**Background**

We sell 19 inch, 1U splice boxes in which incoming fibres are joined to pigtails. Customers need a front for them where patch cords meet the pigtails: a 1U LC duplex fibre patch panel that can be exchanged in service. We expect to sell 4,000 a year.

We make cabinet and cabling hardware. We have moulding, sheet metal, turning, assembly and an optical test bench. Regular suppliers cover casting, extrusion, springs, surface treatment, fasteners and optical components.

**Goals**

- 24 LC duplex connections for 48 single-mode fibres, taking standard plugs (IEC 61754-20) in front and behind.
- At least 6 mm of finger room between neighbouring connection housings, and between them and the panel's fixings.
- At most 0.3 dB loss per joint, kept through 500 matings.
- The panel comes off from the front aisle by hand, with nothing loose to drop.
- One damaged connection can be replaced on its own.
- Unused ports are closed against dust on both sides.
- Factory cost below 60 dollars, fitted and tested.

**Constraints**

- Height within 1U (44.45 mm); length within the 450 mm between rack posts.
- The box has two M3 threads, 426 mm apart at mid-height, each within 0.3 mm of its place and at least 4 mm deep. They sit in flat ledges behind the panel, which reach from the box's floor to 15 mm above the threads, with inner edges 416 mm apart.
- Behind the panel's front face the box leaves 8 mm of depth along the top edge and 25 mm along the bottom edge.
- A push or pull of 40 N on any connection leaves no permanent set and moves the panel by at most 1 mm.
- Mass at most 450 g, since the installer holds the panel in one hand while connecting pigtails.
- Indoor use, -25 to +70 °C. Connection housings rated UL 94 V-0.

## Design

**Twenty-four connections between two posts**

The box fixes the screws at 426 mm, so the panel is a thin beam on two points, pushed and pulled in the middle by people handling plugs. The worst case for sag is 40 N at mid-span.

First, the row. A duplex adapter with a screw ear at each end is about 22 mm long. Laid flat in one row, 24 of them need 24 × 22 = 528 mm, and I have 450. Stood upright, each takes 9.4 mm of width. At a pitch of 17 mm the gap between housings is 7.6 mm and the row ends 200.2 mm from the centre. That leaves 7.5 mm to a 10.5 mm knob on the screw axis.

The plate is 438 × 40 mm. A flat 1.5 mm sheet is hopeless: I = 40 × 1.5³/12 = 11 mm⁴, and 40 × 426³/(48 × 210,000 × 11) gives about 28 mm of sag. The edges must fold back. Two equal lips of 7 mm, which the box allows at the top, give about 185 mm⁴ through a window and 1.7 mm of sag. That also fails the 1 mm limit. The box has more room below, so the bottom lip goes 20 mm deep and the top one stays at 7. Now I is about 2,370 mm⁴ and pure bending is 0.13 mm.

The section is open and lopsided, so it also twists. With that I estimate 0.4 mm at the adapter and 0.6 mm at the top edge, still to be tested. Aluminium of the same section would move three times as far, so the plate is DC01 steel. The bottom lip is 410 mm long, to pass between the box's ledges. The top lip is 434 mm long and lies above them. The lower corners are notched.

Thickness is squeezed from both sides. An M2 screw needs thread, and 1.5 mm gives 1.5/0.4 = 3.75 turns. The plate has about 35 cm³ of steel, or 275 g. Sheet of 2 mm would add some 90 g and take the panel past 450 g.

A full die would make the plate in fewer strokes, but 4,000 a year doesn't carry the tool. I estimate 3.4 dollars for turret punching, folding and coating against 3.9 with a die. Punching asks for webs no thinner than the sheet, and the web between each screw hole and its window is exactly 1.5 mm. The holes stay clear of the bends.

**Ceramic aligns the fibres, plastic only holds it**

Single-mode loss is decided by how well two 1.25 mm ferrules line up. No moulded bore does that to microns, so each fibre gets a bought zirconia split sleeve, 1.245 mm in the bore. A 1.249 mm ferrule springs it open and is centred by it. The sleeve must float, or the plastic would steer it. It is 1.62 mm outside in a 1.75 mm pocket, so it has 0.13 mm of play. Lips of 1.4 mm at both ends pass the ferrule and hold the sleeve back.

A pocket closed at both ends can't be moulded in one piece, so the adapter splits at the plane where the fibres meet. Each half reaches 14.6 mm from that plane. The tube round the sleeve has to enter the plug's 3.1 mm bore, so it is 2.95 mm outside with a 0.6 mm wall. Our moulding shop can't fill that wall round the pocket of a 6.8 mm sleeve, so I order sleeves 5.5 mm long. The price is less grip. I specify a ferrule pull-out of 1 to 2.45 N and expect about 1.4 N, to be confirmed on samples.

The port follows the LC standard. The latch catch lies 9.9 mm from the optical plane and the floor 1 mm from it. A plug measures 8.6 mm from nose to catch, so it has 0.3 mm of over-travel in which to latch. The port must stay between 4.65 and 4.75 mm square over its depth. Half a degree of draft would use more than that band, so the port cores are polished and drawn at a tenth of a degree: 4.67 mm at the floor, 4.71 at the mouth.

The shells are PBT with 30 % glass, V-0 grade. It takes up little water, so the ports keep their size, and it welds. At 96,000 of each shell a year, multi-cavity moulds with slides are justified.

Snap hooks between the halves would leave play in the optical stack, so I weld by ultrasound. The rear half carries a tongue with a land 0.2 mm a side too large for the front half's skirt. The land melts, about 4 mm³ of it, and the halves sink together until flat faces meet. Those faces, not the weld, set the catch spacing and the sleeve's room. The melt stays in the groove.

**Holding an adapter, and letting it go**

Each adapter enters a 13.2 × 9.8 mm window from the front until its flange lands. This is the common SC simplex cut-out. Under 60 microns of powder, the 12.8 × 9.4 mm body keeps 0.14 mm a side.

A spring clip alone would be quickest. But 20 N on each of two 0.15 mm tongues, with the tip 0.84 mm outside the root, bends a 3 mm wide strip to about 1,500 MPa, so cord pulls would ruin it. Screws alone carry the load easily, but the adapter drops out while they are being driven. I use both. A clip of stainless 301 holds the adapter in the window, then two M2 × 6 screws clamp both flanges to the plate. The screws roll their own thread in 1.8 mm punched holes, which saves 48 nuts or 48 tapped holes a panel and serves the cost target. The clip's tongues sit about 1.8 mm behind the flange, and the coated plate is 1.62 mm, so they spring out freely.

**Off by hand, nothing dropped**

Loose thumb screws would fall into the rack. I buy a complete captive M3 unit, flared into a 4.8 mm hole after coating. Its spring lifts the knob when the screw is undone, which also shows its state. The stroke is 3.5 mm. At 0.46 N/mm the spring pushes with 0.46 × (12 - 8.6) = 1.6 N at rest and 3.2 N pressed. The screw floats 0.4 mm each way, which covers the box's 0.3 mm. Clamped, its collar lands on the bush, so the force doesn't run through the knob.

Dust plugs are moulded LDPE, 96 to a panel. Each grips the sleeve tube with three crush ribs. A round plug of 4.6 mm would fill only 17 of the port's 32 mm², so the plug has the port's own outline, latch slot included. It widens by half a degree towards the grip, to 4.60 mm square at the mouth, where the port measures 4.71. Blind cores from both ends keep the thick latch side from sinking away from the port.

**Order of work**

Two sleeves drop into a rear shell, funnels in the pockets gather them into the front shell, and the pair is welded. The clip snaps on, the loss is measured and four dust plugs go in. Faulty adapters are thus found before they reach a plate. The captive screws are flared into the coated plate, 24 adapters are pushed in with the keyways to the left, and 48 screws are driven to a set torque.

**Against the brief**

- 48 fibres, LC plugs on both sides: met by the dimensions; moulded ports to be gauged.
- Finger room 6 mm: met, 7.6 mm between adapters and 7.1 mm to a knob at the end of its float.
- Loss 0.3 dB over 500 matings: to be tested. The short sleeve is the main risk.
- Off by hand, nothing loose: met, with two captive screws.
- One adapter replaceable: met. With the panel off, undo two M2 screws and pinch the tongues.
- Dust: to be tested. A blind plug fills each port on both sides. The gap is (4.71 - 4.60)/2 = 0.055 mm a side at the mouth, 0.08 mm where the latch slot closes round the plug and at most 0.11 mm at the latch windows. The plug also caps the sleeve tube, with a gap of 0.05 mm between its ribs. Before release it must be tried in moulded shells for dust and pull. LDPE has no flame rating, though plugs stay in unused ports; the brief asks V-0 of the housings only.
- Cost: not costed. Punching, thread-rolling screws and the bought captive unit serve it, but parts, assembly and the loss measurement must be priced against the 60 dollars before release.
- 1U and 450 mm: met, 40 and 438 mm.
- Box interface: met. The lips are 7 and 20 mm deep where the box leaves 8 and 25, and the thread reaches 3.5 mm behind the plate, into holes at least 4 mm deep. The 410 mm lip passes between ledges 416 mm apart.
- 40 N: to be tested, for movement and for set. Bending stress at mid-span is only 4,260 × 14.9/2,370 = 27 MPa. The place to watch is the stretch between the end of the bottom lip and the screw, where the deep lip no longer helps.
- 450 g: met, 393 g.
- -25 to +70 °C: to be tested together with the loss.
- V-0 housings: to be confirmed. The grade of PBT must hold V-0 at the shells' thinnest wall, 0.5 mm, where the front shell's weld groove takes half of the 1 mm port floor.

design.py (build123d, millimetres) builds the pieces and their assembly, and ends with product, the parts list, where each made piece names the folder of its shop programs. Its other words: bodies: what moves as one, the first standing still; joins: how the copies of a body hold; joints: a tree, each at 0 in the pose drawn; holds_by: the pair that keeps a setting, or hand, or load; loose: taken away before the rest moves; flexible: thin and springy; stops: copies that meet at the end of a range; springs: their two ends; order: each copy with the way it comes from, and how far; show: about six seconds of the product at work; stands: false if it is held, hung or bolted down; mounted: what a wall, door or bench holds; set: formed after fitting; hosted: borne by the machine named in part_of; part_of: the larger machine; yearly: how many are made in a year; spec: the ratings, loads, sizes and flows of such a product; tools: tool points with their payload.

FILE: design.py
from math import radians, tan

from build123d import *


# Front plate
PLATE_L, PLATE_H, PLATE_T = 438, 40, 1.5  # thick enough for an M2 thread, thin enough for the clips
BEND_R, CORNER_R = 1.2, 1
TOP_LIP_L, TOP_LIP_DEPTH = 434, 7
BOTTOM_LIP_L, BOTTOM_LIP_DEPTH = 410, 20  # carries the force of plugging
RELIEF = 3  # the face's edge beside each lip, from the outside of that lip
NOTCH_W, NOTCH_H = 7.5, 7
ADAPTERS, PITCH, ROW_Z = 24, 17, PLATE_H / 2
WINDOW_W, WINDOW_H, WINDOW_R = 9.8, 13.2, 0.5  # SC simplex cut-out, with room for the powder coat
PILOT_D = 1.8  # for the thread-rolling M2 screws
KNOB_X = 213
BUSH_HOLE, FLARE_D = 4.8, 6  # countersunk from behind

# Adapter shells: z runs from the optical plane to the mouth, the latch side is -x
DRAFT = 0.5
BODY_W, BODY_H, BODY_R, SHELL_L = 9.4, 12.8, 0.4, 14.6
FLANGE_H, FLANGE_T, FLANGE_R, FLANGE_EDGE = 22, 1.5, 1.5, 0.3
SCREW_SPAN, SCREW_HOLE = 18, 2.3
SETBACK_Z, SETBACK_W, SETBACK_RAMP = 12.7, 2, 1.2
# LC adapter interface, IEC 61754-20
PORT, PORT_PITCH, PORT_X = 4.69, 6.25, 1.2
PORT_DRAFT = 0.1  # polished cores, drawn before the mould opens: the port keeps within 4.65 to 4.75 from floor to mouth
FLOOR_Z, CATCH_Z = 1, 9.9  # a plug, 8.6 from nose to catch, latches before it meets the floor
RAIL_GAP, EAR_W, KEY_W = 3.4, 4.5, 2.6
RAIL_TOP, EAR_TOP, KEY_TOP = 3, 4.3, 5  # from the port's axis
RAMP_L, RAMP_H = 1.8, 0.6  # lead-in for the ears of the plug's latch
LATCH_WINDOW_L, LATCH_WINDOW_W, LATCH_WINDOW_SPAN = 3, 1, 4.6
TUBE_D, TUBE_Z, LIP_D, LEAD_IN = 2.95, 4.1, 1.4, 0.15  # enters the plug's 3.1 bore and passes its 1.25 ferrule
POCKET_D, POCKET_Z, POCKET_LEAD = 1.75, 2.85, 0.3  # moulded; the sleeve floats in it, and its mouth is a funnel
# Ultrasonic shear joint: the rear shell's tongue sinks into the front shell's skirt and groove until the flat faces meet
TONGUE_W, TONGUE_H, TONGUE_T, TONGUE_Z, SKIRT_Z = 7.8, 13.6, 1, 0.5, 0.5
SHEAR, SHEAR_DEPTH, FLASH_GAP = 0.2, 0.6, 0.1  # the land that melts, a side, and the room that takes the melt
SLEEVE_D, SLEEVE_BORE, SLEEVE_L, SLEEVE_SLIT = 1.62, 1.245, 5.5, 0.2  # hidden; drawn free, a 1.249 ferrule springs it open; short, as the pocket's thin wall would not fill round one of 6.8

# Panel clip, in the rear shell's coordinates
CLIP_T, CLIP_R, CLIP_Z, CLIP_L = 0.15, 0.6, 2.3, 9.2
CLIP_BACK, CLIP_SPAN, CLIP_PLAY = 4.4, 12.4, 0.05
HOOK_X, HOOK_ANGLE, HOOK_L = -3.75, 75, 0.25  # each leg hooks round the far corner of its seat
SEAT_RAMP_L, SEAT_RAMP_H = 0.65, 0.95  # spreads the hooks as the clip goes on
STOP_W, STOP_T, STOP_L = 8, 0.5, 1.1  # a rib behind each leg takes the thrust of its tongue
BARB_W, BARB_L, BARB_R, BARB_ANGLE, BARB_GAP = 3, 7, 1.5, 7, 0.4
BARB_Z = FLANGE_T + 1.8  # the tongues' tips lie 1.8 behind the flange

# Dust plug
PLUG_L, PLUG_GAP = 16.7, 0.15  # the gap to the port, a side, at its floor; the plug's draft closes it to 0.055 at the mouth
GRIP_W, GRIP_REACH, GRIP_T, GRIP_R, GRIP_BORE, GRIP_EDGE = 5.9, 5.6, 1.4, 1, 2.6, 0.4  # reaches over the latch slot, yet passes the plate's window
CORE_X, CORE_D = -3.1, 1.5  # blind cores in the latch side, against sink
PLUG_BORE, PLUG_SEAT, PLUG_WEB = TUBE_D + 0.1, 3, 0.9
RIBS, RIB_R, RIB_GRIP, RIB_LEAD = 3, 0.3, 0.2, 1  # crush ribs that grip the sleeve tube, drawn uncrushed
PLUG_PULL = 22

# Adapter screw
SCREW_D, SCREW_PITCH, SCREW_L, SCREW_HEAD_D, SCREW_HEAD_H = 2, 0.4, 6, 3.5, 1.3  # M2 x 6, rolls its own thread in the plate, shank

# Captive thumb screw, bought as one unit: z runs outward from the plate's front face
KNOB_D, KNOB_TOP, KNOB_L, KNOB_EDGE, KNOB_HOLE = 10.5, 11.4, 6.6, 0.6, 6.4
KNURLS, KNURL_DEPTH, KNURL_L = 40, 0.2, 4.6
HEAD_D, HEAD_H, HEAD_EDGE, SLOT_W, SLOT_DEPTH = 6.2, 0.8, 0.2, 0.7, 0.6
CROSS_D, CROSS_FOOT, CROSS_WING, CROSS_DEPTH = 3.2, 1.3, 0.6, 1.9  # ISO 4757 H1
COLLAR_D, COLLAR_H, RIM_T = 7.6, 1.2, 0.6  # hidden; the collar comes pressed into the knob, where its ribs bite; drawn plain
NECK_D, NECK_L, THREAD_D, THREAD_PITCH, THREAD_L, TIP_Z = 3.6, 1.5, 3, 0.5, 7, -PLATE_T  # M3 into the splice box
STROKE, FLOAT = 3.5, 0.4  # screw and knob float each way on the bush, to find the box's thread
BUSH_D, BUSH_FLANGE_D, BUSH_FLANGE_T, BUSH_SHANK_D = 6.4, 8, 0.5, 4.6
BUSH_BORE, BUSH_FLOOR = 5.4, 0.8
SPRING_D, SPRING_WIRE, SPRING_FREE = 5, 0.4, 12

SLOPE = tan(radians(DRAFT))
PORTS = [(PORT_X, side * PORT_PITCH / 2) for side in (-1, 1)]
ADAPTER_X = [(i - (ADAPTERS - 1) / 2) * PITCH for i in range(ADAPTERS)]
BARB_X = (CLIP_BACK - CLIP_R + HOOK_X) / 2
FLARE_H = (FLARE_D - BUSH_HOLE) / 2
KNOB_Z = KNOB_TOP - KNOB_L
COLLAR_Z = KNOB_TOP - HEAD_H - COLLAR_H
SEAT_Z = COLLAR_Z + 0.25  # the collar stands proud, so that it lands on the bush
KNOB_BORE, RIM_D, BUSH_THROAT = (d + 2 * FLOAT for d in (BUSH_FLANGE_D, BUSH_D, THREAD_D))
BUSH_TOP = COLLAR_Z - STROKE
SPRING_FITTED = COLLAR_Z - BUSH_FLOOR
ON_FLOOR = (Align.CENTER, Align.CENTER, Align.MIN)


def turned(*corners):
    """A half section in the x-z plane, from its (diameter, z) corners."""
    with BuildSketch(Plane.XZ) as section:
        Polygon(*[(d / 2, z) for d, z in corners], align=None)
    return section.sketch


def make_front_plate():
    bend = BEND_R + PLATE_T
    with BuildPart() as plate:
        with BuildSketch(Plane.XZ) as face:
            with Locations((0, PLATE_H / 2)):
                Rectangle(PLATE_L, PLATE_H - 2 * RELIEF)
            with Locations((-PLATE_L / 2, 0), (PLATE_L / 2, 0)):
                Rectangle(2 * NOTCH_W, 2 * NOTCH_H, mode=Mode.SUBTRACT)
            fillet([v for v in face.vertices() if abs(v.X) > PLATE_L / 2 - 1 or v.Y < NOTCH_H - 1], CORNER_R)
        extrude(amount=-PLATE_T)
        for length, depth, z, way in ((TOP_LIP_L, TOP_LIP_DEPTH, PLATE_H, -1), (BOTTOM_LIP_L, BOTTOM_LIP_DEPTH, 0, 1)):
            with BuildSketch(Plane.YZ) as lip:
                section = [(0, 0), (depth, 0), (depth, PLATE_T), (PLATE_T, PLATE_T), (PLATE_T, RELIEF), (0, RELIEF)]
                Polygon(*[(y, z + way * rise) for y, rise in section], align=None)
                fillet(lip.vertices().sort_by_distance((0, z))[0], bend)
                fillet(lip.vertices().sort_by_distance((PLATE_T, z + way * PLATE_T))[0], BEND_R)
            extrude(amount=length / 2, both=True)
        fillet(plate.edges().filter_by(Axis.Z).filter_by_position(Axis.Y, TOP_LIP_DEPTH - 1, BOTTOM_LIP_DEPTH + 1), CORNER_R)
        with BuildSketch(Plane.XZ):
            with Locations([(x, ROW_Z) for x in ADAPTER_X]):
                RectangleRounded(WINDOW_W, WINDOW_H, WINDOW_R)
                with GridLocations(0, SCREW_SPAN, 1, 2):
                    Circle(PILOT_D / 2)
        extrude(amount=-PLATE_T, mode=Mode.SUBTRACT)
        with Locations([Location((x, PLATE_T, ROW_Z), (-90, 0, 0)) for x in (-KNOB_X, KNOB_X)]):
            CounterSinkHole(BUSH_HOLE / 2, FLARE_D / 2, PLATE_T, 90)
    return plate.part


def latch_windows():
    """The four windows in which the ears of two LC plugs catch."""
    with BuildPart() as windows:
        with BuildSketch(Plane.YZ.offset(PORT_X - EAR_TOP)):
            with Locations([(y, CATCH_Z - LATCH_WINDOW_L / 2) for _, y in PORTS]):
                with GridLocations(LATCH_WINDOW_SPAN - LATCH_WINDOW_W, 0, 2, 1):
                    Rectangle(LATCH_WINDOW_W, LATCH_WINDOW_L)
        extrude(amount=-BODY_W / 2)
    return windows.part


def port_outline(gap=0):
    """The corners of one LC port at its floor, about its axis, drawn in by so much a side."""
    half = PORT / 2 - tan(radians(PORT_DRAFT)) * (SHELL_L - FLOOR_Z) / 2 - gap  # nominal half way up
    rail, ear, key = RAIL_GAP / 2 - gap, EAR_W / 2 - gap, KEY_W / 2 - gap
    side = [(half, half), (-half, half), (-half, rail), (-RAIL_TOP - gap, rail),
            (-RAIL_TOP - gap, ear), (gap - EAR_TOP, ear), (gap - EAR_TOP, key), (gap - KEY_TOP, key)]
    return [*side, *[(x, -y) for x, y in reversed(side)]]


def port_room():
    """The room for one LC plug, about its axis: square, rails, ear slot, keyway and lead-in."""
    with BuildPart() as room:
        with BuildSketch(Plane.XY.offset(FLOOR_Z)):
            Polygon(*port_outline(), align=None)
        extrude(amount=SHELL_L)
        draft(room.faces().filter_by(Plane.XY, reverse=True), Plane.XY.offset(FLOOR_Z), -PORT_DRAFT)
        with BuildSketch(Plane.XZ):
            Polygon((-EAR_TOP, SETBACK_Z - RAMP_L), (-EAR_TOP, SETBACK_Z), (-EAR_TOP - RAMP_H, SETBACK_Z), align=None)
        extrude(amount=LATCH_WINDOW_SPAN / 2, both=True)
    return room.part


def sleeve_tube():
    with BuildPart() as tube:
        revolve(turned((POCKET_D + 2 * POCKET_LEAD, 0), (TUBE_D, 0), (TUBE_D, TUBE_Z - LEAD_IN), (TUBE_D - 2 * LEAD_IN, TUBE_Z),
                       (LIP_D + 2 * LEAD_IN, TUBE_Z), (LIP_D, TUBE_Z - LEAD_IN), (LIP_D, POCKET_Z), (POCKET_D, POCKET_Z),
                       (POCKET_D, 2 * POCKET_LEAD)))
    return tube.part


def flange():
    with BuildSketch() as outline:
        RectangleRounded(BODY_W, FLANGE_H, FLANGE_R)
        with GridLocations(0, SCREW_SPAN, 1, 2):
            Circle(SCREW_HOLE / 2, mode=Mode.SUBTRACT)
    return outline.sketch


def weld_line(out=0):
    """All that lies within the tongue's outer face, moved out by so much."""
    with BuildSketch() as inside:
        RectangleRounded(TONGUE_W + 2 * out, TONGUE_H + 2 * out, FLANGE_R + out)
    return inside.sketch


def shell():
    """What both halves of the adapter share."""
    outline, room, tube, windows = flange(), port_room(), sleeve_tube(), latch_windows()
    with BuildPart() as half:
        with BuildSketch():
            add(outline)
            with Locations(PORTS):
                Circle(TUBE_D / 2, mode=Mode.SUBTRACT)
        extrude(amount=FLANGE_T)
        fillet(half.faces().sort_by(Axis.Z)[-1].outer_wire().edges(), FLANGE_EDGE)
        with BuildSketch(Plane.XY.offset(FLANGE_T)) as body:
            RectangleRounded(BODY_W, BODY_H, BODY_R)
        extrude(amount=SHELL_L - FLANGE_T, taper=DRAFT)
        extrude(body.sketch, -FLANGE_EDGE)  # only the ears keep their rounded edge
        with BuildSketch(Plane.XZ):  # the latch wall is set back for the plug's lever
            x = -BODY_W / 2
            Polygon((x, SETBACK_Z), (x + SETBACK_W, SETBACK_Z), (x + SETBACK_W + SETBACK_RAMP, SHELL_L), (x, SHELL_L), align=None)
        extrude(amount=BODY_H, both=True, mode=Mode.SUBTRACT)
        with Locations(PORTS):
            add(room, mode=Mode.SUBTRACT)
            add(tube)
        add(windows, mode=Mode.SUBTRACT)
    return half.part


def make_front_shell():
    half, skirt, groove = shell(), flange() - weld_line(), weld_line() - weld_line(-TONGUE_T)
    with BuildPart() as front:
        add(half)
        extrude(skirt, -SKIRT_Z)
        mouth = front.faces().sort_by(Axis.Z)[0].inner_wires().sort_by(SortBy.LENGTH)[-1]
        chamfer(mouth.edges(), SHEAR)  # leads the land in, and traps the flash on this side
        extrude(groove, TONGUE_Z, mode=Mode.SUBTRACT)
    return front.part


def clip_recess():
    """The room for the clip round the rear shell: a flat at the back, then ramps, drafted sides and the corners that it hooks."""
    wide, hook = CLIP_SPAN / 2 + CLIP_PLAY, radians(HOOK_ANGLE)
    corner, ramp, edge = HOOK_X - CLIP_R * tan(hook / 2), CLIP_BACK - SEAT_RAMP_L, -BODY_W / 2
    narrow = wide - SLOPE * (ramp - corner)
    side = [(CLIP_BACK, narrow - SEAT_RAMP_H), (ramp, narrow), (corner, wide), (edge, wide - (corner - edge) * tan(hook)),
            (edge, BODY_H), (BODY_W, BODY_H)]
    with BuildPart() as recess:
        with BuildSketch(Plane.XY.offset(CLIP_Z - CLIP_PLAY)) as band:
            Polygon(*[(x, -y) for x, y in side], *reversed(side), align=None)
            fillet(band.vertices().group_by(Axis.X)[1], CLIP_R)
        extrude(amount=CLIP_L + 2 * CLIP_PLAY)
    return recess.part


def make_rear_shell():
    half, rebate, recess, bore = shell(), flange() - weld_line(), clip_recess(), weld_line(FLASH_GAP - TONGUE_T)
    land, pilot = Pos(0, 0, SKIRT_Z) * (weld_line(SHEAR) - bore), weld_line(-FLASH_GAP / 2) - bore
    with BuildPart() as rear:
        add(half)
        extrude(rebate, SKIRT_Z, mode=Mode.SUBTRACT)
        extrude(land, -SHEAR_DEPTH)  # too large for the skirt: it melts as it goes in, and is drawn unmelted
        extrude(pilot, FLASH_GAP - TONGUE_Z)  # centres the halves, and leaves room for the melt in the groove
        with Locations([(0, side * (BODY_H - STOP_T) / 2, CLIP_Z + CLIP_L) for side in (-1, 1)]):
            Box(STOP_W, STOP_T, STOP_L, align=ON_FLOOR)
        add(recess, mode=Mode.SUBTRACT)
    return rear.part


def make_panel_clip():
    inner, mid, root = CLIP_SPAN / 2, CLIP_T / 2, BARB_Z + BARB_L
    with BuildPart() as clip:
        with BuildSketch(Plane.XY.offset(CLIP_Z)):
            with BuildLine():
                back = Line((CLIP_BACK + mid, 0), (CLIP_BACK + mid, inner - CLIP_R))
                corner = JernArc(back @ 1, back % 1, CLIP_R + mid, 90)
                leg = Line(corner @ 1, (HOOK_X, inner + mid))
                hook = JernArc(leg @ 1, leg % 1, CLIP_R + mid, HOOK_ANGLE)
                PolarLine(hook @ 1, HOOK_L, 180 + HOOK_ANGLE)
            trace(line_width=CLIP_T)
        extrude(amount=CLIP_L, dir=(0, 0, 1))
        with Locations((BARB_X, inner, BARB_Z - BARB_GAP)):
            Box(BARB_W + 2 * BARB_GAP, 4 * CLIP_T, BARB_L + BARB_GAP, align=ON_FLOOR, mode=Mode.SUBTRACT)
        with BuildSketch(Plane.YZ.offset(BARB_X)):  # the tongue that springs out behind the plate
            with BuildLine():
                bend = JernArc((inner + mid, root), (0, -1), BARB_R + mid, BARB_ANGLE)
                PolarLine(bend @ 1, BARB_L - bend.length, BARB_ANGLE - 90)
            trace(line_width=CLIP_T)
        extrude(amount=BARB_W / 2, both=True)
        mirror(about=Plane.XZ)
    return clip.part


def make_split_sleeve():
    with BuildPart() as sleeve:
        with BuildSketch():
            Circle(SLEEVE_D / 2)
            Circle(SLEEVE_BORE / 2, mode=Mode.SUBTRACT)
            Rectangle(SLEEVE_D, SLEEVE_SLIT, align=(Align.MIN, Align.CENTER), mode=Mode.SUBTRACT)
        extrude(amount=SLEEVE_L / 2, both=True)
    return sleeve.part


def make_dust_plug():
    under, deep = PLUG_L - GRIP_T, (PLUG_L - PLUG_WEB) / 2
    with BuildPart() as plug:
        with BuildSketch():  # fills the port, latch slot included
            Polygon(*port_outline(PLUG_GAP), align=None)
        extrude(amount=under)
        draft(plug.faces().filter_by(Plane.XY, reverse=True), Plane.XY, -DRAFT)
        with BuildSketch(Plane.XY.offset(under)):
            with Locations((GRIP_W / 4 - GRIP_REACH / 2, 0)):
                RectangleRounded(GRIP_W / 2 + GRIP_REACH, GRIP_W, GRIP_R)
        extrude(amount=GRIP_T)
        revolve(turned((0, 0), (PLUG_BORE, 0), (PLUG_BORE, PLUG_SEAT), (PLUG_BORE - 2 * SLOPE * (deep - PLUG_SEAT), deep),
                       (0, deep)), mode=Mode.SUBTRACT)
        revolve(turned((0, PLUG_L - deep), (GRIP_BORE - 2 * SLOPE * deep, PLUG_L - deep), (GRIP_BORE, PLUG_L),
                       (0, PLUG_L)), mode=Mode.SUBTRACT)
        fillet(plug.faces().sort_by(Axis.Z)[-1].edges(), GRIP_EDGE)
        wide, narrow = CORE_D / 2, CORE_D / 2 - SLOPE * deep
        with Locations((CORE_X, 0, 0)):
            Cone(wide, narrow, deep, align=ON_FLOOR, mode=Mode.SUBTRACT)
        with Locations((CORE_X, 0, PLUG_L - deep)):
            Cone(narrow, wide, deep, align=ON_FLOOR, mode=Mode.SUBTRACT)
        with BuildSketch():
            with PolarLocations((TUBE_D - RIB_GRIP) / 2 + RIB_R, RIBS):
                Circle(RIB_R)
        extrude(amount=deep)
        Cone(PLUG_BORE / 2, TUBE_D / 2 - RIB_GRIP, RIB_LEAD, align=ON_FLOOR, mode=Mode.SUBTRACT)
    return plug.part


def make_adapter_screw():
    with BuildPart() as screw:
        Cylinder(SCREW_HEAD_D / 2, SCREW_HEAD_H, align=ON_FLOOR)
        fillet(screw.edges().sort_by(Axis.Z)[-1], 0.7)
        with BuildSketch():
            Circle(SCREW_D / 2)
        extrude(amount=-SCREW_L)
        chamfer(screw.edges().sort_by(Axis.Z)[0], SCREW_PITCH / 2)
        for plane in (Plane.XZ, Plane.YZ):  # cross recess
            with BuildSketch(plane):
                Polygon((-1, SCREW_HEAD_H), (-0.3, 0), (0.3, 0), (1, SCREW_HEAD_H), align=None)
            extrude(amount=0.22, both=True, mode=Mode.SUBTRACT)
    return screw.part


def make_knob():
    with BuildPart() as knob:
        revolve(turned((KNOB_BORE, KNOB_Z + RIM_T), (RIM_D, KNOB_Z + RIM_T), (RIM_D, KNOB_Z), (KNOB_D, KNOB_Z),
                       (KNOB_D, KNOB_TOP - KNOB_EDGE), (KNOB_D - 2 * KNOB_EDGE, KNOB_TOP), (KNOB_HOLE, KNOB_TOP),
                       (KNOB_HOLE, KNOB_TOP - HEAD_H), (COLLAR_D, KNOB_TOP - HEAD_H), (COLLAR_D, SEAT_Z), (KNOB_BORE, SEAT_Z)))
        fillet(knob.edges().group_by(Axis.Z)[0].sort_by(SortBy.RADIUS)[-1], 1)  # the rolled rim
        with BuildSketch(Plane.XY.offset(KNOB_TOP)):
            with PolarLocations(KNOB_D / 2, KNURLS):
                RegularPolygon(KNURL_DEPTH, 4)
        extrude(amount=-KNURL_L - KNOB_EDGE, mode=Mode.SUBTRACT)
    return knob.part


def make_thumb_screw():
    step, foot = (NECK_D - THREAD_D) / 2, KNOB_TOP - CROSS_DEPTH
    with BuildPart() as screw:
        revolve(turned((0, TIP_Z), (THREAD_D - THREAD_PITCH * 2, TIP_Z), (THREAD_D, TIP_Z + THREAD_PITCH),
                       (THREAD_D, COLLAR_Z - NECK_L - 2 * step), (NECK_D, COLLAR_Z - NECK_L), (NECK_D, COLLAR_Z),
                       (COLLAR_D, COLLAR_Z), (COLLAR_D, COLLAR_Z + COLLAR_H), (HEAD_D, COLLAR_Z + COLLAR_H),
                       (HEAD_D, KNOB_TOP - HEAD_EDGE), (HEAD_D - 2 * HEAD_EDGE, KNOB_TOP), (CROSS_D / 2, KNOB_TOP),
                       (CROSS_FOOT, foot), (0, foot - CROSS_FOOT / 4)))  # with the core of the cross recess
        for plane in (Plane.XZ, Plane.YZ):  # its tapered wings
            with BuildSketch(plane):
                Polygon((-CROSS_D / 2, KNOB_TOP), (-CROSS_FOOT / 2, foot), (CROSS_FOOT / 2, foot), (CROSS_D / 2, KNOB_TOP), align=None)
            extrude(amount=CROSS_WING / 2, both=True, mode=Mode.SUBTRACT)
        with Locations((0, 0, KNOB_TOP)):
            Box(HEAD_D, SLOT_W, 2 * SLOT_DEPTH, mode=Mode.SUBTRACT)
    return screw.part


def make_bush():  # drawn as flared into the plate
    under, root = BUSH_TOP - BUSH_FLANGE_T, FLARE_H - PLATE_T + (BUSH_HOLE - BUSH_SHANK_D) / 2
    with BuildPart() as bush:
        revolve(turned((BUSH_THROAT, FLARE_H - PLATE_T), (BUSH_THROAT + 2 * FLARE_H, -PLATE_T), (FLARE_D, -PLATE_T), (BUSH_SHANK_D, root),
                       (BUSH_SHANK_D, 0), (BUSH_D, 0), (BUSH_D, under), (BUSH_FLANGE_D, under), (BUSH_FLANGE_D, BUSH_TOP),
                       (BUSH_BORE, BUSH_TOP), (BUSH_BORE, BUSH_FLOOR), (BUSH_THROAT, BUSH_FLOOR)))
    return bush.part


def make_spring():
    with BuildPart() as spring:
        Cylinder(SPRING_D / 2, SPRING_FITTED, align=ON_FLOOR)
        Hole(SPRING_D / 2 - SPRING_WIRE)
    return spring.part


PANEL = Rot(0, 0, 90)  # the plate lies along y and faces +x
FRONT, REAR = Rot(90, 0, 0), Rot(-90, 0, 0)
SEATS = [PANEL * Pos(x, -FLANGE_T, ROW_Z) for x in ADAPTER_X]

FIBRES = [seat * Pos(x, 0, z) for seat in SEATS for x, z in PORTS]
SCREWS = [seat * Pos(0, -FLANGE_T, side * SCREW_SPAN / 2) * FRONT for seat in SEATS for side in (-1, 1)]
KNOBS = [PANEL * Pos(x, 0, ROW_Z) * FRONT for x in (-KNOB_X, KNOB_X)]

if __name__ == "__main__":
    front_shell, rear_shell, clip, sleeve = make_front_shell(), make_rear_shell(), make_panel_clip(), make_split_sleeve()
    plug, screw = make_dust_plug(), make_adapter_screw()
    knob, thumb_screw, bush, spring = make_knob(), make_thumb_screw(), make_bush(), make_spring()
    assembly = Compound(children=[
        PANEL * make_front_plate(),  # Front plate-1
        *[seat * FRONT * front_shell for seat in SEATS],  # Front shell
        *[seat * REAR * rear_shell for seat in SEATS],  # Rear shell
        *[seat * REAR * clip for seat in SEATS],  # Panel clip
        *[fibre * FRONT * sleeve for fibre in FIBRES],  # Split sleeve
        *[fibre * way * Pos(0, 0, FLOOR_Z) * plug for way in (FRONT, REAR) for fibre in FIBRES],  # Dust plug
        *[place * screw for place in SCREWS],  # Adapter screw
        *[place * knob for place in KNOBS],  # Knob
        *[place * Rot(0, 0, 90) * thumb_screw for place in KNOBS],  # Thumb screw
        *[place * bush for place in KNOBS],  # Bush
        *[place * Pos(0, 0, BUSH_FLOOR) * spring for place in KNOBS],  # Spring
    ])

OUT, BACK = [1, 0, 0], [-1, 0, 0]
UNITS = range(1, ADAPTERS + 1)
ENDS = [(1, "left screw", -KNOB_X), (2, "right screw", KNOB_X)]

PATHS = range(1, len(FIBRES) + 1)
PLUGS = [(first + n, FIBRES[n - 1], f"{half} shell-{(n + 1) // 2}", way)  # number, fibre axis, the shell that holds it, way out
         for first, half, way in ((0, "Front", OUT), (len(PATHS), "Rear", BACK)) for n in PATHS]
CAPTIVE = f"flare-in captive panel screw M3, knob {KNOB_D}, stroke {STROKE}, float {FLOAT}, spring 0.46 N/mm, free length {SPRING_FREE}"

product = {
    "name": "1U front plate with 24 LC duplex adapters",
    "yearly": 4000,
    "pieces": {
        "Front plate": {"folder": "front_plate", "material": "steel DC01", "finish": "black paint"},
        "Front shell": {"folder": "front_shell", "material": "PBT-GF30 V0", "finish": "#1468d8 plastic"},
        "Rear shell": {"folder": "rear_shell", "material": "PBT-GF30 V0", "finish": "#1468d8 plastic"},
        "Panel clip": {"folder": "panel_clip", "material": "stainless spring steel 301", "finish": "stainless steel", "flexible": True},
        "Split sleeve": {"bought": "zirconia split sleeve for 1.25 ferrules, 1.62 x 5.5, pull-out 1 to 2.45 N", "material": "zirconia", "finish": "white ceramic", "grams": 0.03},
        "Dust plug": {"folder": "dust_plug", "material": "LDPE", "finish": "white plastic"},
        "Adapter screw": {"bought": "thread-rolling pan head screw M2x6, cross recess, head 3.5", "material": "case-hardened steel", "finish": "nickel", "grams": 0.2,
                          "threads": [{"male": True, "d": SCREW_D, "pitch": -SCREW_PITCH, "from": [0, 0, 0], "to": [0, 0, -SCREW_L]}]},
        "Knob": {"bought": CAPTIVE, "material": "aluminium", "finish": "aluminium"},
        "Thumb screw": {"bought": CAPTIVE, "material": "steel", "finish": "nickel", "hosted": True,
                        "threads": [{"male": True, "d": THREAD_D, "pitch": THREAD_PITCH, "from": [0, 0, TIP_Z], "to": [0, 0, TIP_Z + THREAD_L]}]},
        "Bush": {"bought": CAPTIVE, "material": "steel", "finish": "blackened steel", "set": True},
        "Spring": {"bought": CAPTIVE, "material": "stainless steel", "finish": "stainless steel"},
    },
    "bodies": {"panel": ["Front plate-1"],
               **{name: [f"Knob-{n}", f"Thumb screw-{n}"] for n, name, _ in ENDS},
               **{f"plug {n}": [f"Dust plug-{n}"] for n, *_ in PLUGS}},
    "joins": [
        *[[f"Front shell-{n}", f"Rear shell-{n}", "weld"] for n in UNITS],  # ultrasonic
        *[[f"Panel clip-{n}", f"Rear shell-{n}", "snap"] for n in UNITS],
        *[[f"Bush-{n}", "Front plate-1", "stake"] for n, _, _ in ENDS],  # flared into the countersink
    ],
    "joints": [
        *[{"name": name, "type": "turn-slide", "on": "panel", "moves": name, "at": [0, y, ROW_Z], "axis": BACK, "range": [0, STROKE]} for _, name, y in ENDS],
        *[{"name": f"plug {n}", "type": "slide", "on": "panel", "moves": f"plug {n}", "at": list(fibre.position), "axis": way,
           "range": [0, PLUG_PULL], "loose": True, "holds_by": [f"Dust plug-{n}", holder]} for n, fibre, holder, way in PLUGS],
    ],
    "stops": [
        *[{"joint": f"{name}.slide", "at": 0, "between": [f"Knob-{n}", f"Bush-{n}"]} for n, name, _ in ENDS],
        *[{"joint": f"{name}.slide", "at": STROKE, "between": [f"Thumb screw-{n}", f"Bush-{n}"]} for n, name, _ in ENDS],
    ],
    "springs": [{"copy": f"Spring-{n}", "from": ["panel", [BUSH_FLOOR, y, ROW_Z]], "to": [name, [COLLAR_Z, y, ROW_Z]]} for n, name, y in ENDS],
    "order": [
        {"put": ["Front plate-1"]},
        *[{"put": [f"{part}-{n}" for part in ("Bush", "Spring", "Thumb screw", "Knob")], "from": OUT, "travel": 20} for n, _, _ in ENDS],
        *[step for n in UNITS for step in (
            {"group": f"adapter {n}", "steps": [
                {"put": [f"Rear shell-{n}"]},
                {"put": [f"Split sleeve-{2 * n - 1}", f"Split sleeve-{2 * n}"], "from": OUT, "travel": 10},
                {"put": [f"Front shell-{n}"], "from": OUT, "travel": 10},
                {"put": [f"Panel clip-{n}"], "from": [0, 1, 0], "travel": 12},
                *[{"put": [f"Dust plug-{k}"], "from": way, "travel": PLUG_PULL} for k, _, holder, way in PLUGS if holder.endswith(f"-{n}")]]},
            {"put": [f"@adapter {n}"], "from": OUT, "travel": 25})],
        {"put": [f"Adapter screw-{n}" for n in range(1, len(SCREWS) + 1)], "from": OUT, "travel": 25},
    ],
    "show": [
        {"move": {f"{name}.slide": 1 for _, name, _ in ENDS}, "seconds": 0.5},
        {"move": {f"{name}.{way}": to for _, name, _ in ENDS for way, to in (("slide", STROKE), ("turn", 360 * (STROKE - 1) / THREAD_PITCH))}, "seconds": 2.5},
        *[{"move": {f"plug {n}": PLUG_PULL for n in PATHS[row::2]}, "seconds": 1} for row in (1, 0)],
        {"move": {f"plug {n}": 0 for n in PATHS}, "seconds": 1},
    ],
    "stands": False,
    "mounted": ["Bush-1", "Bush-2"],  # the thumb screws clamp these two to the box; the plate spans between them
    "part_of": "19 inch 1U fibre splice box",
    "spec": {
        "size": [None, PLATE_L, PLATE_H],
        "grams": 393,
        "mates": [["Front shell-1", "LC adapter"], ["Rear shell-1", "LC adapter"], ["Thumb screw-1", "M3"]],
        "swap": {"pull": OUT, "grip": "Knob-1", "release": "left screw", "tools": False, "undo": ["Thumb screw-1", "Thumb screw-2"]},
        "loads": [{"on": "Front shell-12", "newtons": 40, "way": way} for way in (BACK, OUT)],
    },
}
